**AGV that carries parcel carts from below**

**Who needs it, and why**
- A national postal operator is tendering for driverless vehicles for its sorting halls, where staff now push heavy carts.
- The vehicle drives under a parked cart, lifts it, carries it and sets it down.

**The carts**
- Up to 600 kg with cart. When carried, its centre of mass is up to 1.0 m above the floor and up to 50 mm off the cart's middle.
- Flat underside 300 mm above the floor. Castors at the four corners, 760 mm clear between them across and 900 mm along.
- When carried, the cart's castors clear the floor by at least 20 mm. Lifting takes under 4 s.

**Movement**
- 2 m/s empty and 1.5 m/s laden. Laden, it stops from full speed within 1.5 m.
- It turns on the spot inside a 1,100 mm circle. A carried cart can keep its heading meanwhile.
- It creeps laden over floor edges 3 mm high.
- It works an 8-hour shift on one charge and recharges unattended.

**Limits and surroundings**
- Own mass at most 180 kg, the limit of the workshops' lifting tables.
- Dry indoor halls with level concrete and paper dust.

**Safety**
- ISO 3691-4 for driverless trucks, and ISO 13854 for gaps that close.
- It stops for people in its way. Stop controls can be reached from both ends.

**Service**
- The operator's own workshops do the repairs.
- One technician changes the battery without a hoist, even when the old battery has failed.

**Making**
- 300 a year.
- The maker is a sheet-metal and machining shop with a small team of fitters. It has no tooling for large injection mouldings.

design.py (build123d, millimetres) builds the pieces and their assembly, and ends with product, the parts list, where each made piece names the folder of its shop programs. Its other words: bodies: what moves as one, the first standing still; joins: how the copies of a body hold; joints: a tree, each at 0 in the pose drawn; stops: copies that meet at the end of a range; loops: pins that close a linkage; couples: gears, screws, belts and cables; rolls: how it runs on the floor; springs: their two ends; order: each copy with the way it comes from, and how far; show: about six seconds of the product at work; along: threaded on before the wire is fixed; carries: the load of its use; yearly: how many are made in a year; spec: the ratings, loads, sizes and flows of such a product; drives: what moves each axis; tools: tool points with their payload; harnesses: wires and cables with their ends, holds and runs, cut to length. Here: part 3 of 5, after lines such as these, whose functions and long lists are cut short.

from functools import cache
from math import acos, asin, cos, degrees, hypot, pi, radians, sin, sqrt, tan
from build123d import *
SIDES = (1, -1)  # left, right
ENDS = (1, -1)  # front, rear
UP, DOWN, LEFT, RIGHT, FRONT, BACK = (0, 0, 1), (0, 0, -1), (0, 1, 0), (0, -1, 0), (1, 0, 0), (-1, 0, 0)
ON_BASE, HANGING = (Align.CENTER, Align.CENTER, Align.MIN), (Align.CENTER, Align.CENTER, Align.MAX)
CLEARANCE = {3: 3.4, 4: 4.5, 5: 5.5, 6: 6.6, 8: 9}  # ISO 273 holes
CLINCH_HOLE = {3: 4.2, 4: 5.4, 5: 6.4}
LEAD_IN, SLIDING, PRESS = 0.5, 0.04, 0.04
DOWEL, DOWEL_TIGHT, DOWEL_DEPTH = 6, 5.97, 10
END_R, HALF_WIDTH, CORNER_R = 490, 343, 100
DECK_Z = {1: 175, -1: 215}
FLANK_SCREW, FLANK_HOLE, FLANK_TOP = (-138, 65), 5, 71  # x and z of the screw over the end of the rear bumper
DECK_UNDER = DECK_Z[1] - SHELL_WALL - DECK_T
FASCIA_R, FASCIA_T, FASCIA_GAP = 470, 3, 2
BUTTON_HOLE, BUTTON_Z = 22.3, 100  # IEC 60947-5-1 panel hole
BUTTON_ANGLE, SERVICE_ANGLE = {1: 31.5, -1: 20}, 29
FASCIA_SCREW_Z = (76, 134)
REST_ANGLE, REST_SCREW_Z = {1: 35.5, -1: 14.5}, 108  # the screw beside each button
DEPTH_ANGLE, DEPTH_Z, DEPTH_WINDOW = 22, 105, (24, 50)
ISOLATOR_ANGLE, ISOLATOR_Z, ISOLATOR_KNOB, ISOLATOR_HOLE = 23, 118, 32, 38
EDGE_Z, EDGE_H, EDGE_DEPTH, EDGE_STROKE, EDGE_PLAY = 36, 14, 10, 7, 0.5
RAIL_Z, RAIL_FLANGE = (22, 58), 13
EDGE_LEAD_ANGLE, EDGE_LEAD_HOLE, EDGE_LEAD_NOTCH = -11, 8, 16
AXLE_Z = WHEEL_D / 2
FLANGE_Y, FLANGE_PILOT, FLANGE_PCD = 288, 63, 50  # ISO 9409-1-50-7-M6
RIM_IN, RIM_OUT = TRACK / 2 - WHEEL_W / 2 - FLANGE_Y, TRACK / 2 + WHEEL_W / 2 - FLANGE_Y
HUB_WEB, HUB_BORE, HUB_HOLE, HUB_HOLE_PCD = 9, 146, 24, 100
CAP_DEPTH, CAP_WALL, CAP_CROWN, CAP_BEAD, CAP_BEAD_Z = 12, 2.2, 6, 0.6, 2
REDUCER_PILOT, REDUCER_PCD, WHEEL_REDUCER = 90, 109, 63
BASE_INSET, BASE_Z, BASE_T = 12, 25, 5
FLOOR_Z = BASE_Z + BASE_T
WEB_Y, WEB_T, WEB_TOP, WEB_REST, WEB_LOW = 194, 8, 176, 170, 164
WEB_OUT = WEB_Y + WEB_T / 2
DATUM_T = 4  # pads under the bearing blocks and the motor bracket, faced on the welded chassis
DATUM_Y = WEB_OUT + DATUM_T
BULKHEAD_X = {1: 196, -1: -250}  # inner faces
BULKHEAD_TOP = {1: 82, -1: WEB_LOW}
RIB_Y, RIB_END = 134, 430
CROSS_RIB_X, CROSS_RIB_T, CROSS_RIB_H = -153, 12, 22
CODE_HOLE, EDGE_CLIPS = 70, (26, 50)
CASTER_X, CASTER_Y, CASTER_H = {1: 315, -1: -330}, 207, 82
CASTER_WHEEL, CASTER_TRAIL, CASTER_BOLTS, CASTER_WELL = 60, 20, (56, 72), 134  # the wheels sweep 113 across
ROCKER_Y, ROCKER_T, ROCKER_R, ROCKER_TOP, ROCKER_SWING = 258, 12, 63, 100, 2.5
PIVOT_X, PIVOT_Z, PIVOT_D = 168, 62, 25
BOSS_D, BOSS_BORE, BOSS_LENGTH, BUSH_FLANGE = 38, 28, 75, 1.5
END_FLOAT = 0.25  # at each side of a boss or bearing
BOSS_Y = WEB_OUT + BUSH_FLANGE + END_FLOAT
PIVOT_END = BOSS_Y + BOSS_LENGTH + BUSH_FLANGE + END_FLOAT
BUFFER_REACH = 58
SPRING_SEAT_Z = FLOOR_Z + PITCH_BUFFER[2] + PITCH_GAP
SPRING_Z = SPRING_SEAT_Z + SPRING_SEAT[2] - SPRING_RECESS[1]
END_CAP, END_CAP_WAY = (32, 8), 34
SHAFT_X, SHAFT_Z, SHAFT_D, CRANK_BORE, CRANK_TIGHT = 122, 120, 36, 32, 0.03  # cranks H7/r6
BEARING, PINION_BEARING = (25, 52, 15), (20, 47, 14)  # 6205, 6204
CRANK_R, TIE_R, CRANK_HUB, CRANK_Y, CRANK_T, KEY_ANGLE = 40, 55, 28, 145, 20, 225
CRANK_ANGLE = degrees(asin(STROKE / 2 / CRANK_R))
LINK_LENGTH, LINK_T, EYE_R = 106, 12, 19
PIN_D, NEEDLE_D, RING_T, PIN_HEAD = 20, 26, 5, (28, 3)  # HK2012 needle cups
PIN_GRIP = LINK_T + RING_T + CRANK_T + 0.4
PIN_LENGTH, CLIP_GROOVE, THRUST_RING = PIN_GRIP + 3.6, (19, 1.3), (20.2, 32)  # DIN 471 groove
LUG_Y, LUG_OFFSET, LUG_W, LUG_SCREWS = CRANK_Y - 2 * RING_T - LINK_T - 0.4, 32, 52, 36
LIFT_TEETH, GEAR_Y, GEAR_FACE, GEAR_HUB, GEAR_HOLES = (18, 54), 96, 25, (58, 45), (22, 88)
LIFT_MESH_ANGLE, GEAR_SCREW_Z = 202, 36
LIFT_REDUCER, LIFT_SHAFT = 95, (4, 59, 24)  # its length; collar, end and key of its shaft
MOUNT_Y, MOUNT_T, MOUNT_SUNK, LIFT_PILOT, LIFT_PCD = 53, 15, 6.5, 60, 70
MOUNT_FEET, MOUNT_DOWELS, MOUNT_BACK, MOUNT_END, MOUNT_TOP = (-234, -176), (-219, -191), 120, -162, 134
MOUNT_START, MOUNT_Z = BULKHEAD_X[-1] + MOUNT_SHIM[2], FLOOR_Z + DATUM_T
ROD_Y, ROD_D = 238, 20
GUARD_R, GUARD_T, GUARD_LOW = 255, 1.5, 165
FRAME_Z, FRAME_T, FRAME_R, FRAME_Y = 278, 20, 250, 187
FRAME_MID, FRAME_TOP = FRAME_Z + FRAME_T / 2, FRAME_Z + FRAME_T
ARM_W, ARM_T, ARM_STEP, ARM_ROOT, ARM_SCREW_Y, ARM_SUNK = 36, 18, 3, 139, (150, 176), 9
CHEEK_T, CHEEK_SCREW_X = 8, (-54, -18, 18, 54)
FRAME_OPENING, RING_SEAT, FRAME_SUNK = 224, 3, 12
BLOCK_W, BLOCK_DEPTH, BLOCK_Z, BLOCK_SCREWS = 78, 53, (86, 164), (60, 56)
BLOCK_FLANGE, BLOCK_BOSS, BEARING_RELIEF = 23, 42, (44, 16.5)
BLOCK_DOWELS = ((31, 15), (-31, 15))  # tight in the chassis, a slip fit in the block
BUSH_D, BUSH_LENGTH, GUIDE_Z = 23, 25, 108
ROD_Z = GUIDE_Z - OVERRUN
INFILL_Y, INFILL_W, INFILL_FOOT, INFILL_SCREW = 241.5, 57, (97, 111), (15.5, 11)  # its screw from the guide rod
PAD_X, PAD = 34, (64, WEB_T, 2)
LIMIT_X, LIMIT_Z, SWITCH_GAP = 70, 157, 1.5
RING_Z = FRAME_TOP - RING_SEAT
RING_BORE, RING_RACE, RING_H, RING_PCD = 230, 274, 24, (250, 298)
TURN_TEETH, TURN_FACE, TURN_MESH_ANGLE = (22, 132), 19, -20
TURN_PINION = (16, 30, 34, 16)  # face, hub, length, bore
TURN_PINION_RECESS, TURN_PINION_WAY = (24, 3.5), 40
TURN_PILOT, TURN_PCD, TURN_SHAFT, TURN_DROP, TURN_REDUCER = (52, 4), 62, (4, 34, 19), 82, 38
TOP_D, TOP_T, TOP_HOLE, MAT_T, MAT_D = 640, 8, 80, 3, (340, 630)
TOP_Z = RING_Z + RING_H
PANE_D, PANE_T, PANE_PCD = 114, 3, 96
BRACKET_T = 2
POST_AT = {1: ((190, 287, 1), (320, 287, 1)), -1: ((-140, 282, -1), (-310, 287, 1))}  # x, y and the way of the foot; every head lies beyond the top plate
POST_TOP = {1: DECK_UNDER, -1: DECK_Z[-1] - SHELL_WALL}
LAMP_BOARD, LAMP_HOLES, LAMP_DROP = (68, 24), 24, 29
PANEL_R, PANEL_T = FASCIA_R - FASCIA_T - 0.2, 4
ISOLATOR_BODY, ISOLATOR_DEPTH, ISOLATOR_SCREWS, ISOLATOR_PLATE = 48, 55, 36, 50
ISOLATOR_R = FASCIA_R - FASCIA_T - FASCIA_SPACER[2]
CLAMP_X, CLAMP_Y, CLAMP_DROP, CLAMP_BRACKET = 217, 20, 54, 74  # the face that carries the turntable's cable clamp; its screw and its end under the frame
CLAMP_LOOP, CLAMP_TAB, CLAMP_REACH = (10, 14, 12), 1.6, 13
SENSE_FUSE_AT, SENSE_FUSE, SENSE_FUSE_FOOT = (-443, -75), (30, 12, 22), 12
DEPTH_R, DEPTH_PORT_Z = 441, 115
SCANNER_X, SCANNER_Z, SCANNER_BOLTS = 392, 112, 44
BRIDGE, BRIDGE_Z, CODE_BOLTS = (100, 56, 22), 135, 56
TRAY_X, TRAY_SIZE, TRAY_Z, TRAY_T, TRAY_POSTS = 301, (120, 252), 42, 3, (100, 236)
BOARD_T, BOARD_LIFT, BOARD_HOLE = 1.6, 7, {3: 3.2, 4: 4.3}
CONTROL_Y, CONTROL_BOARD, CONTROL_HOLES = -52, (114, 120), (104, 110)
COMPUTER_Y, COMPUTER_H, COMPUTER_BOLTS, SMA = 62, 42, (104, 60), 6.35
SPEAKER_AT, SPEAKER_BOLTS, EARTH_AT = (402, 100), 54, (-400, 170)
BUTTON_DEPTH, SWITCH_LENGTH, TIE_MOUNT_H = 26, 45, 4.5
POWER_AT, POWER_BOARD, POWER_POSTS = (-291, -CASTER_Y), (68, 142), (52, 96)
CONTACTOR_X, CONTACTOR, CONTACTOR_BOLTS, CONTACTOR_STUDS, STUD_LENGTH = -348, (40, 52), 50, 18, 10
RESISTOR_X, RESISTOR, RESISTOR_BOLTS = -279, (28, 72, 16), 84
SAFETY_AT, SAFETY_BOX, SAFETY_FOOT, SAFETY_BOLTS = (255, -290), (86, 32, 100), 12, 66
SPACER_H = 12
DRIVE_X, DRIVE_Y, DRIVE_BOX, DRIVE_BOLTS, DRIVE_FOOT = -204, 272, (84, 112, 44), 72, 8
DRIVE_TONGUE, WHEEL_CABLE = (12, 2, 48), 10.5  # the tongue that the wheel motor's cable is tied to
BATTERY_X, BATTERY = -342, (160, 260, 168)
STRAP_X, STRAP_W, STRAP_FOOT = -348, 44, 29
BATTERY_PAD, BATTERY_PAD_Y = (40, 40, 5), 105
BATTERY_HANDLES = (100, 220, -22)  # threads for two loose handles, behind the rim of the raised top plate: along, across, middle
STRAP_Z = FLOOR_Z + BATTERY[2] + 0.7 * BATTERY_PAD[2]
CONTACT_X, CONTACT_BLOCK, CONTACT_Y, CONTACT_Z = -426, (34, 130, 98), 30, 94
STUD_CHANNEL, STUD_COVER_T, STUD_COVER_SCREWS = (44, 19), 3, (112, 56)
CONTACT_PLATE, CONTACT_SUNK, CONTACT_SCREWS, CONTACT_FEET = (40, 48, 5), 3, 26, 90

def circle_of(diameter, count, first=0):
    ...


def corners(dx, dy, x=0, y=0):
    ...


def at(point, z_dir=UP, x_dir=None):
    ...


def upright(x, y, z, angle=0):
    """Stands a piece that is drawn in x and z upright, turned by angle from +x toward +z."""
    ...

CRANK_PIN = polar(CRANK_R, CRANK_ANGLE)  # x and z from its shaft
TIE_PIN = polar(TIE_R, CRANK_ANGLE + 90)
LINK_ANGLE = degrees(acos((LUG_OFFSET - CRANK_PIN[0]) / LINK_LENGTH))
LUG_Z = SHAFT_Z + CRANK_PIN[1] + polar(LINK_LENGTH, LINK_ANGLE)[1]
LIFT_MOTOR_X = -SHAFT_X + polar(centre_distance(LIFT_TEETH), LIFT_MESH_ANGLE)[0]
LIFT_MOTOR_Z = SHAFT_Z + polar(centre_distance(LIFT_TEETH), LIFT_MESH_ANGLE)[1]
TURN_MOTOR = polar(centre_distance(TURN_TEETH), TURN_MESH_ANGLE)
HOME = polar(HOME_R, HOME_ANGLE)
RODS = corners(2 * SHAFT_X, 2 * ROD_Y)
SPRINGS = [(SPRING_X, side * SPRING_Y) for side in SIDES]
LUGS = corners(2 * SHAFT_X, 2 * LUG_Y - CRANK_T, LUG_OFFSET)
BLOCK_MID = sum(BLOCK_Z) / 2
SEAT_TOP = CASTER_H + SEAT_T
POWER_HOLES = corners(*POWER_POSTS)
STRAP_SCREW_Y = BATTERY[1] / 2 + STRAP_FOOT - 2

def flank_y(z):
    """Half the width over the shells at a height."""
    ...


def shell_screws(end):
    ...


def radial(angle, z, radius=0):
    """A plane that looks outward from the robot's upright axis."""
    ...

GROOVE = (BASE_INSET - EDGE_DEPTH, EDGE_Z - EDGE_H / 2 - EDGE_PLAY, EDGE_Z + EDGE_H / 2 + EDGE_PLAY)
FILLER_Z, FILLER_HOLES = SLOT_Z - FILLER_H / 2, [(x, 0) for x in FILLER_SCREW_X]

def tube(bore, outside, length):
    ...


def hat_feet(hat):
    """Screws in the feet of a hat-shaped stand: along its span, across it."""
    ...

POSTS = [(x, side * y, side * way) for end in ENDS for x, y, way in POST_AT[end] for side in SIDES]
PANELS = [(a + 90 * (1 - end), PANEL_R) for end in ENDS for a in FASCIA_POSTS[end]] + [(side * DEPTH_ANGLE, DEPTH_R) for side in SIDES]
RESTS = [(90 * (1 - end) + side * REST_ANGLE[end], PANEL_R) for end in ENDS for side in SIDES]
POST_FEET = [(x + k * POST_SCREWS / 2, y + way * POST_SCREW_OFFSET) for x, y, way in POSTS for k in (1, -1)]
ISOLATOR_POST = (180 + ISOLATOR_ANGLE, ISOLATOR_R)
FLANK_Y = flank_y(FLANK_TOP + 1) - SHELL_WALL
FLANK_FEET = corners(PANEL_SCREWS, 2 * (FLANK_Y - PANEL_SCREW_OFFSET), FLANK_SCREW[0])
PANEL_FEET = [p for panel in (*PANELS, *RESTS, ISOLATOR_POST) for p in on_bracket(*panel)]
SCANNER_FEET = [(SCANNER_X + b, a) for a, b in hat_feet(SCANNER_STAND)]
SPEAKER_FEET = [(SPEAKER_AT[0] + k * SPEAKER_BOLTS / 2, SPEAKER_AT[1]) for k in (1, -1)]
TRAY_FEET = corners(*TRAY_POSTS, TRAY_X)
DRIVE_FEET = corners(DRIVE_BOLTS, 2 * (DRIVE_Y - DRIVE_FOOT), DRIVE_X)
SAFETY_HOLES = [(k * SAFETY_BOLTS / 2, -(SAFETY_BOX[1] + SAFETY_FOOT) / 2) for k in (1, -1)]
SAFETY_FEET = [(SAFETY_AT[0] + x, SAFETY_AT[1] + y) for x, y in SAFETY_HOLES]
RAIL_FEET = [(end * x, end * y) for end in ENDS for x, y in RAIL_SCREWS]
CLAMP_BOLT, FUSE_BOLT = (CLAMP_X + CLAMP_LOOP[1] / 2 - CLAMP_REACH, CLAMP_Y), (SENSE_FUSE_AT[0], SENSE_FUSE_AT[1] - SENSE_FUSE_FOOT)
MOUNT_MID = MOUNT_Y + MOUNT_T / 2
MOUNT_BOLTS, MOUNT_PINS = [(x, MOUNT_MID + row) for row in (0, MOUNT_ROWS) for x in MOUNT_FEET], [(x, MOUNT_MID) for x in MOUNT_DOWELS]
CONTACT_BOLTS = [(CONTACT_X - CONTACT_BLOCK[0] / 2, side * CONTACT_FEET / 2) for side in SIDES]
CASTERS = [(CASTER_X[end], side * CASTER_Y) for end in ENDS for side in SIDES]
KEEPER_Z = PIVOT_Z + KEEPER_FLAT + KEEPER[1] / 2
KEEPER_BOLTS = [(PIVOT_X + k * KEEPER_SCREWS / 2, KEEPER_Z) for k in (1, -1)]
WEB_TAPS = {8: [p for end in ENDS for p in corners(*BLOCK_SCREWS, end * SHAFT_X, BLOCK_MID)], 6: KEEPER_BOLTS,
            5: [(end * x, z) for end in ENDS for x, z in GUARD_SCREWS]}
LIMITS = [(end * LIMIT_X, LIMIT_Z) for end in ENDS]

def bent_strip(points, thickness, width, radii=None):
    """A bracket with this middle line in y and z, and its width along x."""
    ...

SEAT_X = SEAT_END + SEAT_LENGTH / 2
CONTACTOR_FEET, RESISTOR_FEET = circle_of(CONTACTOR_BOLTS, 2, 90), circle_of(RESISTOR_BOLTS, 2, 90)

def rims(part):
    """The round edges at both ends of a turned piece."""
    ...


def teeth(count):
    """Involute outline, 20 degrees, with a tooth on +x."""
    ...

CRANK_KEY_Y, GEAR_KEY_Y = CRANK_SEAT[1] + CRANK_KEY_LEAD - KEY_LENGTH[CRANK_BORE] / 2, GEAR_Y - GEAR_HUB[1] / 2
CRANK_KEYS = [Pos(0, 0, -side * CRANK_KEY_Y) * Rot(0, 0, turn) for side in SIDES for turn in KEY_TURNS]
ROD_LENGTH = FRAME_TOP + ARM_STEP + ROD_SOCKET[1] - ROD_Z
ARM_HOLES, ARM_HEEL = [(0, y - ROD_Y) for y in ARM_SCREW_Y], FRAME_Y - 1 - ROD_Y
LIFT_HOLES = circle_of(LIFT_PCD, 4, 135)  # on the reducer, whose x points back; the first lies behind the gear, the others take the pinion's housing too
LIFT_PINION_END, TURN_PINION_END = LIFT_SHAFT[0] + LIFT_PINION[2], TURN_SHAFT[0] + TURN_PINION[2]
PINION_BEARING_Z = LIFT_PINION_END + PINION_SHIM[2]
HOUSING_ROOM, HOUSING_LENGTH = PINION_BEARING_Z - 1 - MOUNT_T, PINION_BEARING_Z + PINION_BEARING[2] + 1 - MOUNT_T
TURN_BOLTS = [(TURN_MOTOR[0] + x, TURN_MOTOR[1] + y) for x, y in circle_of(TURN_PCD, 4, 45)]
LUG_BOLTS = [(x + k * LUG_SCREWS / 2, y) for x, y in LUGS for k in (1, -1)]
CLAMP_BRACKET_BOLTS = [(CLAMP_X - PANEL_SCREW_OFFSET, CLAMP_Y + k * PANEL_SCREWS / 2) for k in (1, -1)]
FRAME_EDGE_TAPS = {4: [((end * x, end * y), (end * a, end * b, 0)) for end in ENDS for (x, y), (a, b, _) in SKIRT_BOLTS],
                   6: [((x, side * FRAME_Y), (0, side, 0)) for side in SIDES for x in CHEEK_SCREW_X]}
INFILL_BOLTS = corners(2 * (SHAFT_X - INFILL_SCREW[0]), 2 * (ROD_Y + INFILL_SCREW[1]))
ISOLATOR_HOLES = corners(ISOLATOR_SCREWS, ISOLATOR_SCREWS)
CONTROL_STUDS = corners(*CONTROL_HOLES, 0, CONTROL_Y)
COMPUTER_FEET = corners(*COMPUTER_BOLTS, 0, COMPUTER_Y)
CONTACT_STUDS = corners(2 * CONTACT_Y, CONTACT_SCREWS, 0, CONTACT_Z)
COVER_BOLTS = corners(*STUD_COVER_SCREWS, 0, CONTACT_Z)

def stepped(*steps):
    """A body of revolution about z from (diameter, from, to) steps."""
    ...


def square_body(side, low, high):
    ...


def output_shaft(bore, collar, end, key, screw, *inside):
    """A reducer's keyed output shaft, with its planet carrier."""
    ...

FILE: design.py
def make_turn_reducer():
    with BuildPart() as case:
        add(stepped((TURN_PILOT[0] - 0.03, 0, 3), (70, -49, 0)))
        chamfer(case.edges().sort_by(Axis.Z)[-1], LEAD_IN)
        with Locations(at((0, 0, -TURN_DROP), LEFT)):
            add(square_body(68, -33, TURN_REDUCER))
            add(stepped((12.1, 0, TURN_REDUCER)), mode=Mode.SUBTRACT)
        add(stepped((20.1, -95, 3), (50.1, -42.1, -13.9)), mode=Mode.SUBTRACT)
        with Locations(*circle_of(TURN_PCD, 4, 45)):
            Hole(2.5, 10)
    return case.part


def make_turn_output():
    return output_shaft(TURN_PINION[3], *TURN_SHAFT, 5, (20, -94, TURN_SHAFT[0]), (50, -42, -14))


def make_slewing_inner_ring():
    with BuildPart() as ring:
        add(stepped((RING_RACE, 0, RING_H - 4), (RING_RACE + 8, 9, 17)))
        Hole(RING_BORE / 2)
        with Locations(*[(x, y, RING_H - 4) for x, y in circle_of(RING_PCD[0], 8, 22.5)]):
            CounterBoreHole(CLEARANCE[8] / 2, 7, 8)
    return ring.part


def make_slewing_gear_ring():
    with BuildPart() as ring:
        extrude(Pos(0, 0, RING_H) * teeth(TURN_TEETH[1]), amount=TURN_FACE, dir=DOWN)
        add(stepped((RING_RACE + 1, 0, RING_H), (RING_RACE + 8.1, 8.95, 17.05)), mode=Mode.SUBTRACT)
        with Locations(*circle_of(RING_PCD[1], 8, 22.5)):
            Hole(4)
        with Locations(*[(x, y, RING_H) for x, y in circle_of(RING_PCD[1], 2)]):
            Hole(DOWEL / 2, 6)
    return ring.part


def make_caster_plate():
    with BuildPart() as plate:
        with BuildSketch():
            RectangleRounded(CASTER_BOLTS[0] + 20, CASTER_BOLTS[1] + 20, 10)
        extrude(amount=-5)
        add(stepped((60, -13, -5)))
        add(stepped((30.1, -13, -4), (48.1, -10.05, -3.95)), mode=Mode.SUBTRACT)
        with GridLocations(*CASTER_BOLTS, 2, 2):
            Hole(CLEARANCE[8] / 2)
    return plate.part


CASTER_AXLE = (-CASTER_TRAIL, CASTER_WHEEL / 2 - CASTER_H)


def make_caster_fork():
    with BuildPart() as fork:
        add(stepped((60, -19, -13.5), (30, -14, -4), (48, -10, -4)))
        with BuildSketch(Plane.XZ):
            Polygon((24, -18), (-28, -18), (CASTER_AXLE[0] - 14, CASTER_AXLE[1]), (CASTER_AXLE[0] + 11, CASTER_AXLE[1] - 8), align=None)
            with Locations(CASTER_AXLE):
                Circle(14)
                Circle(7.55, mode=Mode.SUBTRACT)
        extrude(amount=6.9, both=True)
    return fork.part


def make_caster_wheels():
    with BuildPart() as pair:
        add(stepped((CASTER_WHEEL, 7, 28), (15, -7, 7), (CASTER_WHEEL, -28, -7)))
        fillet(pair.edges().filter_by(GeomType.CIRCLE).group_by(SortBy.RADIUS)[-1], 3)
    return pair.part


PLUGS = {"SB50": (35.5, 16, 15), "XT60": (15.5, 8.2, 2), "RJ45": (13.5, 13, 13), "USB-A": (16, 8, 12), "USB-C": (12, 6.5, 6.5), "JST XH 2": (7.3, 5.7, 5),
         "Micro-Fit 2x2": (6.9, 6.9, 6), "Micro-Fit 2x4": (12.9, 6.9, 6), "Micro-Fit 2x11": (33.9, 6.9, 6), "pluggable 5.08 6": (30.5, 15, 8),
         "JST XH 6": (17.3, 5.7, 5)}  # wide, high, deep
DRIVE_PORTS = {"encoder 1": ("Micro-Fit 2x2", 0, 42), "supply": ("XT60", -26, 64), "bus": ("Micro-Fit 2x4", 26, 64),
               "switches": ("JST XH 6", 0, 62), "encoder 2": ("Micro-Fit 2x2", 0, 80), "motor 2": ("pluggable 5.08 6", 0, 98)}  # across, up
DRIVE_TERMINALS, TERMINAL_PITCH, TERMINAL_H = {"motor 1": (6, 0, 24), "resistor": (2, -30, 98)}, 7.62, 2  # screw terminals for 41 A and 6 mm2: ways, across, up
COMPUTER_PORTS = {"up": ("RJ45", -26, 12), "down": ("RJ45", -26, -12), "scanner": ("RJ45", 16, -32), "left": ("USB-A", 22, 36), "right": ("USB-A", -9, -36),
                  "supply": ("Micro-Fit 2x2", -30, -36), "speaker": ("JST XH 2", 36, 16)}
AERIALS = [(-34, 38), (-8, 38)]
BATTERY_PORTS = {-1: {"power": ("SB50", -52, 140), "bus": ("Micro-Fit 2x2", 62, 150)}, 1: {"charge": ("XT60", 52, 140)}}  # by side: across as seen, up


def sockets(ports):
    """The rooms of a unit's plugs, under z = 0."""
    rooms = []
    for kind, x, y in ports.values():
        wide, high, deep = PLUGS[kind]
        rooms.append(Pos(x, y) * Box(wide + 0.4, high + 0.4, deep, align=HANGING, mode=Mode.PRIVATE))
    return rooms


def make_servo_drive():
    """Its sockets look along z; y is up from its foot."""
    with BuildPart() as drive:
        Box(*DRIVE_BOX, align=(Align.CENTER, Align.MIN, Align.MAX))
        Box(DRIVE_BOX[0], 3, 2 * DRIVE_FOOT - 2, align=(Align.CENTER, Align.MIN, Align.MIN))
        with Locations((0, DRIVE_BOX[1] / 2, -DRIVE_BOX[2])), GridLocations(9, 0, 9, 1):
            Box(5, DRIVE_BOX[1], 20, mode=Mode.SUBTRACT)
        with Locations(DRIVE_TERMINALS["motor 1"][1:]), Locations((0, -WHEEL_CABLE / 2)):
            Box(*DRIVE_TONGUE, align=(Align.CENTER, Align.MAX, Align.MIN))
        add(sockets(DRIVE_PORTS), mode=Mode.SUBTRACT)
        for ways, x, y in DRIVE_TERMINALS.values():
            with Locations((x, y)):
                Box(ways * TERMINAL_PITCH, 14, TERMINAL_H, align=ON_BASE)
        with Locations(*[at((k * DRIVE_BOLTS / 2, 3, DRIVE_FOOT), LEFT) for k in (1, -1)]):
            Hole(CLEARANCE[4] / 2)
    return drive.part


def make_computer():
    with BuildPart() as computer:
        Box(114, 76, 3, align=ON_BASE)
        Box(92, 100, COMPUTER_H, align=ON_BASE)
        with Locations(*[(0, side * 50, z) for side in SIDES for z in range(8, 30, 6)]):
            Box(92, 8, 3, mode=Mode.SUBTRACT)
        with Locations((0, 0, COMPUTER_H)):
            add(sockets(COMPUTER_PORTS), mode=Mode.SUBTRACT)
            with Locations(*AERIALS):
                Cylinder(SMA / 2, 6, align=ON_BASE)
        with GridLocations(*COMPUTER_BOLTS, 2, 2):
            Hole(CLEARANCE[4] / 2)
    return computer.part


def make_aerial():
    with BuildPart() as aerial:
        add(stepped((10, 0, 16), (8, 16, 70)))
        fillet(aerial.edges().sort_by(Axis.Z)[-1], 3)
        Cylinder(SMA / 2, 7, align=ON_BASE, mode=Mode.SUBTRACT)
    return aerial.part


def make_battery():
    with BuildPart() as pack:
        Box(*BATTERY, align=ON_BASE)
        fillet(pack.edges(), 4)
        with Locations((STRAP_X - BATTERY_X, 0, BATTERY[2])), GridLocations(STRAP_W + 9, 0, 2, 1):
            Box(8, 200, 7, align=ON_BASE)  # ribs beside the strap
        with Locations(*[(x, y, BATTERY[2]) for x, y in corners(*BATTERY_HANDLES)]):
            Hole(3, 12)
        for side, ports in BATTERY_PORTS.items():
            with Locations(at((0, side * BATTERY[1] / 2, 0), (0, side, 0), (-side, 0, 0))):
                add(sockets(ports), mode=Mode.SUBTRACT)
    return pack.part


def make_battery_buffer():
    return stepped((20, 0, 6))


STUDS = circle_of(CONTACTOR_STUDS, 2, -90)  # a contactor's inner and outer stud


def make_contactor():
    diameter, height = CONTACTOR
    with BuildPart() as contactor:
        with BuildSketch():
            SlotCenterToCenter(CONTACTOR_BOLTS, 11, rotation=90)
        extrude(amount=3)
        Cylinder(diameter / 2, height, align=ON_BASE)
        with Locations((0, 0, height)):
            Box(diameter - 10, 2, STUD_LENGTH, align=ON_BASE)  # barrier
            with Locations(*STUDS):
                Cylinder(2.5, STUD_LENGTH, align=ON_BASE)
        with Locations(*CONTACTOR_FEET):
            Hole(CLEARANCE[4] / 2)
    return contactor.part


def make_brake_resistor():
    with BuildPart() as resistor:
        Box(14, RESISTOR_BOLTS + 12, 3, align=ON_BASE)
        Box(*RESISTOR, align=ON_BASE)
        with Locations((0, 0, RESISTOR[2])), GridLocations(5, 0, 5, 1):
            Box(2, RESISTOR[1], 2, align=HANGING, mode=Mode.SUBTRACT)
        with Locations(*RESISTOR_FEET):
            Hole(CLEARANCE[4] / 2)
    return resistor.part


SAFETY_PORT = ("Micro-Fit 2x11", -20, 90)  # on its inboard face: across as seen, up


def make_safety_controller():
    with BuildPart() as controller:
        Box(*SAFETY_BOX, align=ON_BASE)
        fillet(controller.edges().group_by(Axis.Z)[-1], 2)
        with Locations((0, -SAFETY_BOX[1] / 2)):
            Box(SAFETY_BOX[0], SAFETY_FOOT, 3, align=(Align.CENTER, Align.MAX, Align.MIN))
        with Locations(*SAFETY_HOLES):
            Hole(CLEARANCE[4] / 2)
        with Locations(at((0, SAFETY_BOX[1] / 2, 0), LEFT, BACK)):
            add(sockets({"signals": SAFETY_PORT}), mode=Mode.SUBTRACT)
    return controller.part


def make_laser_scanner():
    with BuildPart() as scanner:
        add(square_body(60, 0, 47))
        add(stepped((58, 47, 64), (52, 90, 97)))
        with Locations((0, 0, 64)):
            Cone(26, 23, 26, align=ON_BASE)
        with GridLocations(SCANNER_BOLTS, SCANNER_BOLTS, 2, 2):
            Hole(2, 8)
    return scanner.part


def make_depth_camera():
    """It looks along z; y is up."""
    with BuildPart() as camera:
        with BuildSketch():
            RectangleRounded(28, 72, 6)
        extrude(amount=23)
        with BuildSketch(Plane.XY.offset(23)):
            with GridLocations(0, 16, 1, 3):
                Circle(6)
        extrude(amount=2)
        with Locations(*[(0, z - DEPTH_Z) for z in FASCIA_SCREW_Z]):
            Hole(2, 8)
        with Locations(at((0, DEPTH_PORT_Z - DEPTH_Z, 0), DOWN, FRONT)):
            add(sockets({"usb": ("USB-C", 0, 0)}), mode=Mode.SUBTRACT)
    return camera.part


def make_code_camera():
    with BuildPart() as camera:
        Box(68, 44, 3, align=ON_BASE)
        add(square_body(44, 3, 40))
        add(stepped((42, 40, 46), (20, 46, 54)))  # ring light and lens
        with Locations(*circle_of(CODE_BOLTS, 2)):
            Hole(CLEARANCE[4] / 2)
    return camera.part


def make_speaker():
    with BuildPart() as speaker:
        with BuildSketch():
            SlotCenterToCenter(SPEAKER_BOLTS, 12)
        extrude(amount=3)
        add(stepped((42, 0, 22)))
        add(stepped((36, 20, 22)), mode=Mode.SUBTRACT)
        with Locations(*circle_of(SPEAKER_BOLTS, 2)):
            Hole(CLEARANCE[4] / 2)
    return speaker.part


def make_stop_button():
    with BuildPart() as button:
        add(stepped((21, -BUTTON_DEPTH, -12), (22, -12, 0), (30, 0, 4), (20, 4, 8), (38, 8, 18)))
        fillet(button.edges().sort_by(Axis.Z)[-1], 6)
        add(stepped((18, 17, 18)), mode=Mode.SUBTRACT)
    return button.part


def make_reset_button():
    return stepped((21, -BUTTON_DEPTH, -12), (22, -12, 0), (28, 0, 3), (19, 3, 4.5))


def make_service_socket():
    with BuildPart() as socket:
        add(stepped((20, -BUTTON_DEPTH, -12), (22, -12, 0), (28, 0, 3)))
        with Locations(*[(x, y, 3) for x, y in circle_of(9, 4, 45)], (0, 8, 3)):
            Hole(1.8, 12)  # four shrouded contacts and a keyway
    return socket.part


def make_isolator():
    with BuildPart() as switch:
        Box(ISOLATOR_BODY, ISOLATOR_BODY, ISOLATOR_DEPTH, align=HANGING)
        fillet(switch.edges().filter_by(Axis.Z), 4)
        Cylinder(ISOLATOR_KNOB / 2, 9, align=ON_BASE)
        with BuildSketch():
            SlotOverall(ISOLATOR_KNOB - 2, 8, rotation=90)
        extrude(amount=18)
        with Locations(*ISOLATOR_HOLES):
            Hole(2, 10)
    return switch.part


def make_sense_fuse():
    with BuildPart() as holder:
        Box(*SENSE_FUSE, align=ON_BASE)
        Box(12, 8, SENSE_FUSE[2] + 8, align=ON_BASE)  # the fuse's cap
        Box(12, SENSE_FUSE_FOOT + 6, 3, align=(Align.CENTER, Align.MAX, Align.MIN))
        with Locations((0, -SENSE_FUSE_FOOT)):
            Hole(CLEARANCE[4] / 2)
    return holder.part


def make_cable_clamp():
    """Its screw is at the origin, and the cables run along x."""
    bore, outside, width = CLAMP_LOOP
    with BuildPart() as clamp:
        with BuildSketch(Plane.YZ):
            with Locations((CLAMP_REACH, 0)):
                Rectangle(CLAMP_REACH + 5, CLAMP_TAB, align=(Align.MAX, Align.MIN))
            with Locations((CLAMP_REACH, outside / 2)):
                Circle(outside / 2)
                Circle(bore / 2, mode=Mode.SUBTRACT)
        extrude(amount=width / 2, both=True)
        Hole(CLEARANCE[4] / 2)
    return clamp.part


def make_panel_nut():
    return tube(22, 28, 5)


def make_proximity_switch():
    return stepped((8, -SWITCH_LENGTH, 0))


def make_earth_strap():
    with BuildPart() as strap:
        add(bent_strip([(10, BASE_Z - 1), (-14, BASE_Z - 1), (-50, 1.5)], 2, 16))
        with Locations((0, 0, BASE_Z)):
            Hole(CLEARANCE[4] / 2)
    return strap.part


def make_tie_mount():
    with BuildPart() as mount:
        Box(16, 16, 1.5, align=ON_BASE)
        Box(9, 6, TIE_MOUNT_H, align=ON_BASE)
        with Locations((0, 0, 1.5)):
            Box(5, 6, 1.8, align=ON_BASE, mode=Mode.SUBTRACT)
    return mount.part


def make_edge_clip():
    with BuildPart() as clip:
        Box(BASE_T + 4, 14, 11, align=HANGING)
        Box(BASE_T, 14, 11, align=HANGING, mode=Mode.SUBTRACT)
        add(make_tie_mount())
    return clip.part

def make_lead_grommet():
    with BuildPart() as grommet:
        add(stepped((EDGE_LEAD_HOLE + 0.2, -GROOVE[0], 0), (EDGE_LEAD_HOLE + 2, 0, 1)))
        Hole(2.75)
    return grommet.part


def make_battery_pad():
    with BuildPart() as pad:
        Box(*BATTERY_PAD, align=HANGING)
    return pad.part


def make_rocker_buffer():
    return stepped((20, 0, 4))


def make_pivot_bush():
    with BuildPart() as bush:
        add(stepped((BOSS_BORE + PRESS, -20, 0), (35, 0, BUSH_FLANGE)))
        Hole(PIVOT_D / 2 + 0.01)
    return bush.part


def make_circlip():
    with BuildPart() as clip:
        add(tube(CLIP_GROOVE[0], 24.5, 1.2))
        Box(15, 3, 3, align=(Align.MIN, Align.CENTER, Align.CENTER), mode=Mode.SUBTRACT)
    return clip.part


def hexagon(flats, height, bore=0):
    with BuildPart() as nut:
        with BuildSketch():
            RegularPolygon(flats / 2, 6, major_radius=False)
            if bore:
                Circle(bore / 2, mode=Mode.SUBTRACT)
        extrude(amount=height)
    return nut.part


def lock_nut(size, flats, body, height):
    with BuildPart() as nut:
        add([hexagon(flats, body, size), tube(size, flats - 1, height)])
    return nut.part


def make_spacer():
    with BuildPart() as spacer:
        add(hexagon(7, SPACER_H))
        add(stepped((4, -5, 0)))
        add(stepped((4, SPACER_H - 8, SPACER_H)), mode=Mode.SUBTRACT)
    return spacer.part


def make_dowel(length=12):
    with BuildPart() as pin:
        Cylinder(DOWEL / 2, length, align=ON_BASE)
        chamfer(rims(pin), 0.6)
    return pin.part


HEADS = {"ISO4762": {4: (7, 4), 5: (8.5, 5), 6: (10, 6), 8: (13, 8)}, "ISO7380": {3: (5.7, 1.65), 4: (7.6, 2.2), 5: (9.5, 2.75), 6: (10.5, 3.3), 8: (14, 4.4)}}


def make_screw(name):
    standard, size = SCREWS[name].split(" M")
    d, length = map(int, size.split("x"))
    wide, high = HEADS.get(standard, {}).get(d, (0, 0))
    with BuildPart() as screw:
        Cylinder(d / 2, length, align=HANGING)
        chamfer(screw.edges().sort_by(Axis.Z)[0], d / 10)
        if standard == "ISO4762":
            Cylinder(wide / 2, high, align=ON_BASE)
        elif standard == "ISO7380":
            Cylinder(wide / 2, high, align=ON_BASE)
            fillet(screw.edges().sort_by(Axis.Z)[-1], high * 0.85)
        elif standard == "ISO10642":
            Cone(d / 2, 1.12 * d, 0.62 * d, align=HANGING)
        with Locations((0, 0, high - d * 0.4)):
            add(hexagon(d * 0.6, d), mode=Mode.SUBTRACT)
    return screw.part


def make_clinch_nut(size):
    with BuildPart() as nut:
        add(stepped((CLINCH_HOLE[size], -0.9, 0), ({4: 7.9, 5: 8.7}[size], 0, 2)))
        Hole(size / 2)
    return nut.part


# ---------------------------------------------------------------- where every copy stands


def along(frames, z):
    return [frame * Pos(0, 0, z) for frame in frames]


def on(frames, points, z, z_dir=UP):
    return [frame * at((x, y, z), z_dir) for frame in frames for x, y in points]


def meshing(angle, line, count, other):
    """The angle of a pinion with count teeth that meshes, in the direction line, with a gear that stands at angle."""
    return line + 180 + (line - angle) * other / count + 180 / count


ORIGIN = [Location()]
HALVES = [Location(), Rot(0, 0, 180)]
SHAFTS = (-SHAFT_X, SHAFT_X)
SHAFT_ANGLE = CRANK_ANGLE + KEY_ANGLE
LIFT_PINION_ANGLE, TURN_PINION_ANGLE = meshing(SHAFT_ANGLE, LIFT_MESH_ANGLE, *LIFT_TEETH), meshing(0, TURN_MESH_ANGLE, *TURN_TEETH)
LINK_Y, TIE_Y = CRANK_Y - RING_T - LINK_T / 2 - 0.2, CRANK_Y + CRANK_T + RING_T + LINK_T / 2 + 0.2
PIN_SEAT = LINK_T / 2 + 0.1
TRAY_TOP = TRAY_Z + TRAY_T
LAMP_LIFT = 8 - BRACKET_T / 2

WHEEL_UNITS = [at((0, side * ROCKER_Y, AXLE_Z), (0, side, 0), BACK) for side in SIDES]
WHEELS = along(WHEEL_UNITS, FLANGE_Y - ROCKER_Y)
PIVOTS = [at((PIVOT_X, 0, PIVOT_Z), (0, side, 0)) for side in SIDES]
CASTER_TOPS = on(ORIGIN, CASTERS, CASTER_H)
CROSS_SHAFTS = [upright(x, 0, SHAFT_Z, SHAFT_ANGLE) for x in SHAFTS]
CRANKS = [upright(x, side * (CRANK_Y + CRANK_T / 2), SHAFT_Z, CRANK_ANGLE) for x in SHAFTS for side in SIDES]
BLOCKS = [at((x, side * DATUM_Y, BLOCK_MID), (0, side, 0), (-side, 0, 0)) for x in SHAFTS for side in SIDES]
PINS = [at((x + dx, side * (y + way * PIN_SEAT), z), (0, side * way, 0))
        for dx, y, z, way in ((CRANK_PIN[0], LINK_Y, SHAFT_Z + CRANK_PIN[1], -1), (TIE_PIN[0], TIE_Y, SHAFT_Z + TIE_PIN[1], 1), (LUG_OFFSET, LINK_Y, LUG_Z, 1))
        for x in SHAFTS for side in SIDES]  # four in the cranks, four in the tie rods, four in the frame's lugs
LIFT_UNIT = [at((LIFT_MOTOR_X, MOUNT_Y, LIFT_MOTOR_Z), LEFT, BACK)]
LIFT_OUTPUT = [LIFT_UNIT[0] * Rot(0, 0, 180 - LIFT_PINION_ANGLE)]
TURN_UNIT = [Pos(*TURN_MOTOR, FRAME_Z)]
TURN_OUTPUT = [TURN_UNIT[0] * Rot(0, 0, TURN_PINION_ANGLE)]
TURN_SERVO = [TURN_UNIT[0] * at((0, TURN_REDUCER, -TURN_DROP), RIGHT, FRONT)]
ARMS = [at((x, y, FRAME_TOP), UP, (y, 0, 0)) for x, y in RODS]
POST_FRAMES = [Pos(x, y) * Rot(0, 0, 90 - 90 * way) for x, y, way in POSTS]
LAMPS = [at((x, side * (y + LAMP_LIFT), DECK_Z[end] - LAMP_DROP), (0, side, 0), (-side, 0, 0)) for end in ENDS for x, y, _ in POST_AT[end][1:] for side in SIDES]
FASCIA_FIXINGS = [radial(angle, z).location for angle, radius in PANELS if radius == PANEL_R for z in FASCIA_SCREW_Z]
DEPTH_CAMERAS = [radial(side * DEPTH_ANGLE, DEPTH_Z, DEPTH_R).location for side in SIDES]
BUTTONS = [radial(angle, BUTTON_Z, FASCIA_R).location for angle in (-BUTTON_ANGLE[1], 180 - BUTTON_ANGLE[-1], BUTTON_ANGLE[1])]  # two stops, reset
ISOLATOR = [radial(ISOLATOR_POST[0], ISOLATOR_Z, ISOLATOR_R - PANEL_T).location]
ISOLATOR_FIXING = [radial(ISOLATOR_POST[0], FASCIA_SCREW_Z[0]).location]
FILLERS = [half * at((0, side * WEB_OUT, FILLER_Z), (0, -side, 0), FRONT) for half in HALVES for side in SIDES]
CLAMPS = [at((CLAMP_X, CLAMP_Y, FRAME_Z - CLAMP_DROP), FRONT, RIGHT), at((*CLAMP_BOLT, FLOOR_Z), UP, RIGHT)]  # on the lift, on the chassis
SERVICE = [radial(180 + side * SERVICE_ANGLE, BUTTON_Z, FASCIA_R).location for side in SIDES]  # brake release, socket
CONTACTORS = [at((CONTACTOR_X, side * CASTER_Y, SEAT_TOP), UP, (side, 0, 0)) for side in SIDES]  # charging, drives
STUD_LUGS = ((2, 1), (1, 1))  # ring terminals on each of their studs
RESISTOR_SEAT = [Pos(RESISTOR_X, CASTER_Y, SEAT_TOP)]
DRIVES = [at((DRIVE_X, side * DRIVE_Y, FLOOR_Z), (0, -side, 0), (side, 0, 0)) for side in SIDES]
TRAY = [Pos(TRAY_X, 0)]
COMPUTER = [Pos(TRAY_X, COMPUTER_Y, TRAY_TOP)]
CONTACTS = [at((CONTACT_X, 0, 0), BACK, RIGHT)]
CONTACT_FACE, CONTACT_NUT = CONTACT_BLOCK[0] - CONTACT_SUNK, 4.7
TERMINALS, TERMINAL_T = {"dock": 0, "plus": 1, "minus": 2, "return": 3}, 1  # the ring terminal between the nuts of each stud
SWITCHES = [at((x, -TIE_Y - PIN_SEAT - PIN_HEAD[1] - SWITCH_GAP, z), LEFT) for x, z in LIMITS] + [Pos(*HOME, TOP_Z - SWITCH_GAP)]

PLACES = {
    "Base plate": [Pos(0, 0, BASE_Z)],
    "Web": [upright(0, side * WEB_Y, 0) for side in SIDES],
    "Datum pad": along(BLOCKS, -DATUM_T),
    "Motor pad": [Pos(0, 0, FLOOR_Z)],
    "Rear bulkhead": [Plane.YZ.offset(BULKHEAD_X[-1] - BASE_T / 2).location],
    "Front bulkhead": [Plane.YZ.offset(BULKHEAD_X[1] + BASE_T / 2).location],
    "Cross rib": [Plane.YZ.offset(CROSS_RIB_X).location],
    "Nose rib": [upright(0, side * RIB_Y, 0) for side in SIDES],
    "Caster seat": [Pos(SEAT_X, side * CASTER_Y) for side in SIDES],
    "Edge clip": [Pos(BULKHEAD_X[1] + BASE_T / 2, y, BULKHEAD_TOP[1]) for y in EDGE_CLIPS],
    "Caster plate": CASTER_TOPS,
    "Caster fork": CASTER_TOPS,
    "Caster wheels": on(CASTER_TOPS, [(CASTER_AXLE[0], 0)], CASTER_AXLE[1], LEFT),
    "Caster screw": on(CASTER_TOPS, corners(*CASTER_BOLTS), -5, DOWN),
    "Pivot axle": [upright(PIVOT_X, 0, PIVOT_Z)],
    "Keeper plate": [upright(PIVOT_X, WEB_Y - WEB_T / 2, KEEPER_Z + 0.2)],
    "Keeper screw": [at((x, WEB_Y - WEB_T / 2 - BASE_T, z), RIGHT) for x, z in KEEPER_BOLTS],
    "Rocker plate": [upright(0, side * (ROCKER_Y + ROCKER_T / 2), 0) for side in SIDES],
    "Rocker shelf": [Pos(CASTER_X[1], CASTER_Y, CASTER_H), at((CASTER_X[1], -CASTER_Y, CASTER_H + ROCKER_T), DOWN, FRONT)],
    "Pivot boss": along(PIVOTS, BOSS_Y),
    "Pivot bush": [pivot * end for pivot in PIVOTS for end in (at((0, 0, BOSS_Y), DOWN), Pos(0, 0, BOSS_Y + BOSS_LENGTH))],
    "Rocker buffer": [Pos(PIVOT_X + end * BUFFER_REACH, side * (ROCKER_Y + ROCKER_T / 2), FLOOR_Z) for side in SIDES for end in ENDS],
    "Spring seat": [at((x, y, SPRING_SEAT_Z), UP, (y, 0, 0)) for x, y in SPRINGS],
    "Pitch buffer": on(ORIGIN, SPRINGS, FLOOR_Z),
    "Rocker spring": on(ORIGIN, SPRINGS, SPRING_Z),
    "Spring post": on(ORIGIN, SPRINGS, FLOOR_Z),
    "Spring post screw": on(ORIGIN, SPRINGS, BASE_Z, DOWN),
    "End cap": along(PIVOTS, PIVOT_END) + on(ORIGIN, RODS, ROD_Z, DOWN),
    "End cap screw": along(PIVOTS, PIVOT_END + END_CAP[1]) + on(ORIGIN, RODS, ROD_Z - END_CAP[1], DOWN),
    "Wheel reducer": WHEEL_UNITS,
    "Wheel motor": [flange * Rot(0, 0, -90 * side) for flange, side in zip(along(WHEEL_UNITS, -WHEEL_REDUCER), SIDES)],  # lead box down, so the leads pass under the cranks
    "Wheel rotor": along(WHEEL_UNITS, -WHEEL_REDUCER),
    "Wheel flange": WHEELS,
    "Wheel reducer screw": on(WHEEL_UNITS, circle_of(REDUCER_PCD, 8, 22.5), -8, DOWN),
    "Wheel hub": WHEELS,
    "Tyre": WHEELS,
    "Hub cap": along(WHEELS, RIM_OUT - CAP_DEPTH),
    "Hub screw": on(WHEELS, circle_of(FLANGE_PCD, 8)[1:], HUB_WEB),
    "Hub dowel": on(WHEELS, circle_of(FLANGE_PCD, 1), -6),
    "Motor bracket": [upright(0, MOUNT_MID, 0)],
    "Motor bracket screw": on(ORIGIN, MOUNT_BOLTS, BASE_Z, DOWN) + [at((BULKHEAD_X[-1] - BASE_T, MOUNT_MID, MOUNT_BACK), BACK)],
    "Motor bracket dowel": on(ORIGIN, MOUNT_PINS, MOUNT_Z - 8),
    "Motor bracket shim": [at((BULKHEAD_X[-1], MOUNT_MID, MOUNT_BACK), FRONT)],
    "Lift reducer": LIFT_UNIT,
    "Lift motor": along(LIFT_UNIT, -LIFT_REDUCER),
    "Lift rotor": along(LIFT_UNIT, -LIFT_REDUCER),
    "Lift output": LIFT_OUTPUT,
    "Lift reducer screw": on(LIFT_UNIT, LIFT_HOLES[:1], MOUNT_T - MOUNT_SUNK),
    "Lift pinion": [LIFT_OUTPUT[0] * at((0, 0, LIFT_PINION_END), DOWN, FRONT)],
    "Lift pinion key": along(LIFT_OUTPUT, LIFT_SHAFT[2]),
    "Pinion shim": along(LIFT_OUTPUT, LIFT_PINION_END),
    "Pinion bearing inner ring": along(LIFT_OUTPUT, PINION_BEARING_Z),
    "Pinion bearing outer ring": along(LIFT_UNIT, PINION_BEARING_Z),
    "Lift pinion washer": along(LIFT_OUTPUT, PINION_BEARING_Z + PINION_BEARING[2]),
    "Lift pinion screw": along(LIFT_OUTPUT, PINION_BEARING_Z + PINION_BEARING[2] + 2),
    "Pinion housing": along(LIFT_UNIT, MOUNT_T),
    "Housing screw": on(LIFT_UNIT, LIFT_HOLES[1:], MOUNT_T + HOUSING_LENGTH),
    "Cross shaft": CROSS_SHAFTS,
    "Lift gear": along(CROSS_SHAFTS[:1], -GEAR_Y),
    "Gear key": along(CROSS_SHAFTS[:1], -GEAR_KEY_Y),
    "Gear set screw": [CROSS_SHAFTS[0] * at((SHAFT_D / 2 + 11, 0, GEAR_SCREW_Z - GEAR_Y), FRONT)],
    "Bell crank": CRANKS,
    "Crank key": [shaft * key for shaft in CROSS_SHAFTS for key in CRANK_KEYS],
    "Lift link": [upright(x + CRANK_PIN[0], side * LINK_Y, SHAFT_Z + CRANK_PIN[1], LINK_ANGLE) for x in SHAFTS for side in SIDES],
    "Tie rod": [upright(TIE_PIN[0] - SHAFT_X, side * TIE_Y, SHAFT_Z + TIE_PIN[1]) for side in SIDES],
    "Link pin": PINS,
    "Needle cup": along(PINS, -LINK_T - 0.1),
    "Thrust ring": along(PINS, -LINK_T - RING_T - 0.2),
    "Circlip": along(PINS, -PIN_GRIP - 1.25),
    "Bearing block": BLOCKS,
    "Bearing inner ring": on(BLOCKS, [(0, SHAFT_Z - BLOCK_MID)], END_FLOAT),
    "Bearing outer ring": on(BLOCKS, [(0, SHAFT_Z - BLOCK_MID)], END_FLOAT),
    "Block screw": on(BLOCKS, corners(*BLOCK_SCREWS), BLOCK_FLANGE),
    "Block dowel": on(BLOCKS, BLOCK_DOWELS, -9),
    "Guide bush": [Pos(x, side * ROD_Y, z) for x in SHAFTS for side in SIDES for z in (GUIDE_Z + 1, BLOCK_Z[1] - 1 - BUSH_LENGTH)],
    "Guide rod": on(ORIGIN, RODS, ROD_Z + ROD_LENGTH / 2),
    "Guide arm": ARMS,
    "Rod screw": along(ARMS, ARM_T),
    "Arm screw": on(ARMS, ARM_HOLES, ARM_T - ARM_SUNK),
    "Rest pad": on(ORIGIN, corners(2 * PAD_X, 2 * WEB_Y), WEB_REST),
    "Lift frame": [Pos(0, 0, FRAME_Z)],
    "Frame cheek": [at((0, side * FRAME_Y, 0), (0, side, 0), (-side, 0, 0)) for side in SIDES],
    "Cheek screw": along([at((x, y, FRAME_MID), out) for (x, y), out in FRAME_EDGE_TAPS[6]], CHEEK_T),
    "Lift skirt": HALVES,
    "Skirt screw": along([at((x, y, FRAME_MID), out) for (x, y), out in FRAME_EDGE_TAPS[4]], GUARD_T),
    "Frame lug": [at((x, y, LUG_Z), (0, y, 0), (-y, 0, 0)) for x, y in LUGS],
    "Lug screw": on(ORIGIN, LUG_BOLTS, FRAME_TOP - FRAME_SUNK),
    "Proximity switch": SWITCHES,
    "Switch nut": [at((x, -WEB_OUT, z), RIGHT) for x, z in LIMITS] + [Pos(*HOME, FRAME_TOP)],
    "Turn reducer": TURN_UNIT,
    "Turn motor": TURN_SERVO,
    "Turn rotor": TURN_SERVO,
    "Turn output": TURN_OUTPUT,
    "Turn reducer screw": on(ORIGIN, TURN_BOLTS, FRAME_TOP - FRAME_SUNK),
    "Turn pinion": [TURN_OUTPUT[0] * at((0, 0, TURN_PINION_END), DOWN, FRONT)],
    "Turn pinion key": along(TURN_OUTPUT, TURN_SHAFT[2]),
    "Turn pinion washer": along(TURN_OUTPUT, TURN_PINION_END - TURN_PINION_RECESS[1]),
    "Turn pinion screw": along(TURN_OUTPUT, TURN_PINION_END - TURN_PINION_RECESS[1] + 2),
    "Slewing inner ring": [Pos(0, 0, RING_Z)],
    "Slewing gear ring": [Pos(0, 0, RING_Z)],
    "Ring screw": on(ORIGIN, circle_of(RING_PCD[0], 8, 22.5), TOP_Z - 12),
    "Top plate": [Pos(0, 0, TOP_Z)],
    "Top screw": on(ORIGIN, circle_of(RING_PCD[1], 8, 22.5), TOP_Z + TOP_T),
    "Top dowel": on(ORIGIN, circle_of(RING_PCD[1], 2), TOP_Z - 6),
    "Camera pane": [Pos(0, 0, TOP_Z - PANE_T)],
    "Pane screw": on(ORIGIN, circle_of(PANE_PCD, 4), TOP_Z - PANE_T, DOWN),
    "Top mat": [Pos(0, 0, TOP_Z + TOP_T)],
    "Lift guard": HALVES,
    "Guard screw": [at((x, side * (WEB_OUT + GUARD_T), z), (0, side, 0)) for side in SIDES for x, z in WEB_TAPS[5]],
    "Slot filler": FILLERS,
    "Filler screw": on(FILLERS, FILLER_HOLES, -GUARD_T, DOWN),
    "Clamp bracket": [at((CLAMP_X, CLAMP_Y, FRAME_Z + FLOOR_Z), DOWN, LEFT)],
    "Clamp bracket screw": on(ORIGIN, CLAMP_BRACKET_BOLTS, FRAME_Z - PANEL_T, DOWN),
    "Cable clamp": CLAMPS,
    "Cable clamp screw": along(CLAMPS, CLAMP_TAB),
    "Deck infill": [Pos(0, side * INFILL_Y) * Rot(0, 0, -90) for side in SIDES],
    "Infill screw": on(ORIGIN, INFILL_BOLTS, BLOCK_Z[1] + BRACKET_T),
    "Camera bridge": [Rot(0, 0, 90)],
    "Bridge screw": on(ORIGIN, hat_feet(BRIDGE), FLOOR_Z + BRACKET_T),
    "Code camera": [Pos(0, 0, BRIDGE_Z), at((0, 0, BRIDGE_Z - BRACKET_T), DOWN, FRONT)],
    "Code camera screw": on(ORIGIN, circle_of(CODE_BOLTS, 2), BRIDGE_Z - BRACKET_T - 3, DOWN),
    "Code camera nut": on(ORIGIN, circle_of(CODE_BOLTS, 2), BRIDGE_Z + 3),
    "Servo drive": DRIVES,
    "Drive screw": on(ORIGIN, DRIVE_FEET, FLOOR_Z + 3),
    "Spacer": on(ORIGIN, TRAY_FEET, FLOOR_Z) + on([Pos(*POWER_AT)], POWER_HOLES, SEAT_TOP),
    "Electronics tray": along(TRAY, TRAY_Z),
    "Tray screw": on(ORIGIN, TRAY_FEET, TRAY_TOP),
    "Tray nut": on(TRAY, COMPUTER_FEET, TRAY_Z, DOWN),
    "Tray standoff": on(TRAY, CONTROL_STUDS, TRAY_Z),
    "Control board": [Pos(TRAY_X, CONTROL_Y, TRAY_TOP + BOARD_LIFT)],
    "Control board screw": on(TRAY, CONTROL_STUDS, TRAY_TOP + BOARD_LIFT + BOARD_T),
    "Computer": COMPUTER,
    "Computer screw": on(TRAY, COMPUTER_FEET, TRAY_TOP + 3),
    "Aerial": on(COMPUTER, AERIALS, COMPUTER_H),
    "Power board": [Pos(*POWER_AT, SEAT_TOP + SPACER_H)],
    "Power board screw": on([Pos(*POWER_AT)], POWER_HOLES, SEAT_TOP + SPACER_H + BOARD_T),
    "Contactor": CONTACTORS,
    "Contactor screw": on(CONTACTORS, CONTACTOR_FEET, 3),
    "Contactor nut": [seat * Pos(x, y, CONTACTOR[1] + n * TERMINAL_T) for seat, lugs in zip(CONTACTORS, STUD_LUGS) for (x, y), n in zip(STUDS, lugs)],
    "Brake resistor": RESISTOR_SEAT,
    "Resistor screw": on(RESISTOR_SEAT, RESISTOR_FEET, 3),
    "Safety controller": [Pos(*SAFETY_AT, FLOOR_Z)],
    "Controller screw": on(ORIGIN, SAFETY_FEET, FLOOR_Z + 3),
    "Scanner stand": [Pos(SCANNER_X, 0)],
    "Stand screw": on(ORIGIN, SCANNER_FEET, FLOOR_Z + BRACKET_T),
    "Laser scanner": [Pos(SCANNER_X, 0, SCANNER_Z)],
    "Scanner screw": on(ORIGIN, corners(SCANNER_BOLTS, SCANNER_BOLTS, SCANNER_X), SCANNER_Z - BRACKET_T, DOWN),
    "Speaker": [Pos(*SPEAKER_AT, FLOOR_Z)],
    "Speaker screw": on(ORIGIN, SPEAKER_FEET, FLOOR_Z + 3),
    "Battery": [Pos(BATTERY_X, 0, FLOOR_Z)],
    "Battery strap": [Pos(STRAP_X, 0)],
    "Battery pad": [Pos(STRAP_X, side * BATTERY_PAD_Y, STRAP_Z) for side in SIDES],
    "Battery buffer": [at((BULKHEAD_X[-1] - BASE_T, side * BATTERY_PAD_Y, FLOOR_Z + BATTERY[2] / 2), BACK) for side in SIDES],
    "Strap screw": [Pos(STRAP_X, side * STRAP_SCREW_Y, SEAT_TOP + BRACKET_T) for side in SIDES],
    "Contact block": CONTACTS,
    "Contact block screw": on(ORIGIN, CONTACT_BOLTS, BASE_Z, DOWN),
    "Contact plate": on(CONTACTS, [(side * CONTACT_Y, CONTACT_Z) for side in SIDES], CONTACT_FACE),
    "Contact screw": on(CONTACTS, CONTACT_STUDS, CONTACT_FACE + CONTACT_PLATE[2]),
    "Contact nut": on(CONTACTS, CONTACT_STUDS, STUD_CHANNEL[1], DOWN),
    "Contact lock nut": on(CONTACTS, CONTACT_STUDS, STUD_CHANNEL[1] - CONTACT_NUT - TERMINAL_T, DOWN),
    "Stud cover": [at((CONTACT_X, 0, 0), FRONT, LEFT)],
    "Cover screw": on(CONTACTS, COVER_BOLTS, -STUD_COVER_T, DOWN),
    "Sense fuse": [Pos(*SENSE_FUSE_AT, FLOOR_Z)],
    "Sense fuse screw": on(ORIGIN, [FUSE_BOLT], FLOOR_Z + 3),
    "Earth strap": [Pos(*EARTH_AT) * Rot(0, 0, -90)],
    "Earth screw": on(ORIGIN, [EARTH_AT], BASE_Z - 2, DOWN),
    "Front post": POST_FRAMES[:4],
    "Rear post": POST_FRAMES[4:],
    "Post screw": on(ORIGIN, POST_FEET, FLOOR_Z + BRACKET_T),
    "Post nut": [at((x, y, POST_TOP[end] - BRACKET_T), DOWN) for end in ENDS for x, y in shell_screws(end)],
    "Lamp board": LAMPS,
    "Lamp standoff": on(LAMPS, circle_of(LAMP_HOLES, 2), -8),
    "Lamp screw": on(LAMPS, circle_of(LAMP_HOLES, 2), BOARD_T),
    "Panel bracket": [Rot(0, 0, angle - 90) * Pos(0, radius) for angle, radius in PANELS],
    "Button rest": [Rot(0, 0, angle - 90) * Pos(0, radius) for angle, radius in RESTS],
    "Isolator bracket": [Rot(0, 0, ISOLATOR_POST[0] - 90) * Pos(0, ISOLATOR_R)],
    "Flank bracket": [at((FLANK_SCREW[0], side * FLANK_Y, 0), UP, (side, 0, 0)) for side in SIDES],
    "Flank bracket screw": on(ORIGIN, FLANK_FEET, FLOOR_Z + PANEL_T),
    "Panel bracket screw": on(ORIGIN, PANEL_FEET, FLOOR_Z + PANEL_T),
    "Fascia nut": on(FASCIA_FIXINGS, [(0, 0)], PANEL_R - PANEL_T, DOWN),
    "Depth camera": DEPTH_CAMERAS,
    "Depth camera screw": on(DEPTH_CAMERAS, [(0, z - DEPTH_Z) for z in FASCIA_SCREW_Z], -PANEL_T, DOWN),
    "Bumper rail": HALVES,
    "Safety edge": HALVES,
    "Lead grommet": on([half * radial(EDGE_LEAD_ANGLE, EDGE_Z).location for half in HALVES], [(0, 0)], END_R - BASE_INSET, DOWN),
    "Rail screw": on(ORIGIN, RAIL_FEET, RAIL_Z[0], DOWN),
    "Deck plate": [Pos(0, 0, DECK_UNDER)],
    "Front shell": ORIGIN,
    "Rear shell": ORIGIN,
    "Shell screw": [Pos(x, y, DECK_Z[end]) for end in ENDS for x, y in shell_screws(end)],
    "Flank screw": [at((FLANK_SCREW[0], side * flank_y(FLANK_SCREW[1] - 4), FLANK_SCREW[1]), (0, side, 0)) for side in SIDES],
    "Front left lens": ORIGIN,
    "Front right lens": ORIGIN,
    "Rear left lens": ORIGIN,
    "Rear right lens": ORIGIN,
    "Front fascia": HALVES[:1],
    "Rear fascia": HALVES[1:],
    "Fascia screw": along(FASCIA_FIXINGS + [radial(angle, REST_SCREW_Z).location for angle, _ in RESTS] + ISOLATOR_FIXING, FASCIA_R),
    "Fascia spacer": along(ISOLATOR_FIXING, ISOLATOR_R),
    "Stop button": BUTTONS[:2],
    "Reset button": BUTTONS[2:],

    "Isolator": ISOLATOR,
    "Isolator screw": on(ISOLATOR, ISOLATOR_HOLES, PANEL_T),
    "Release button": SERVICE[:1],
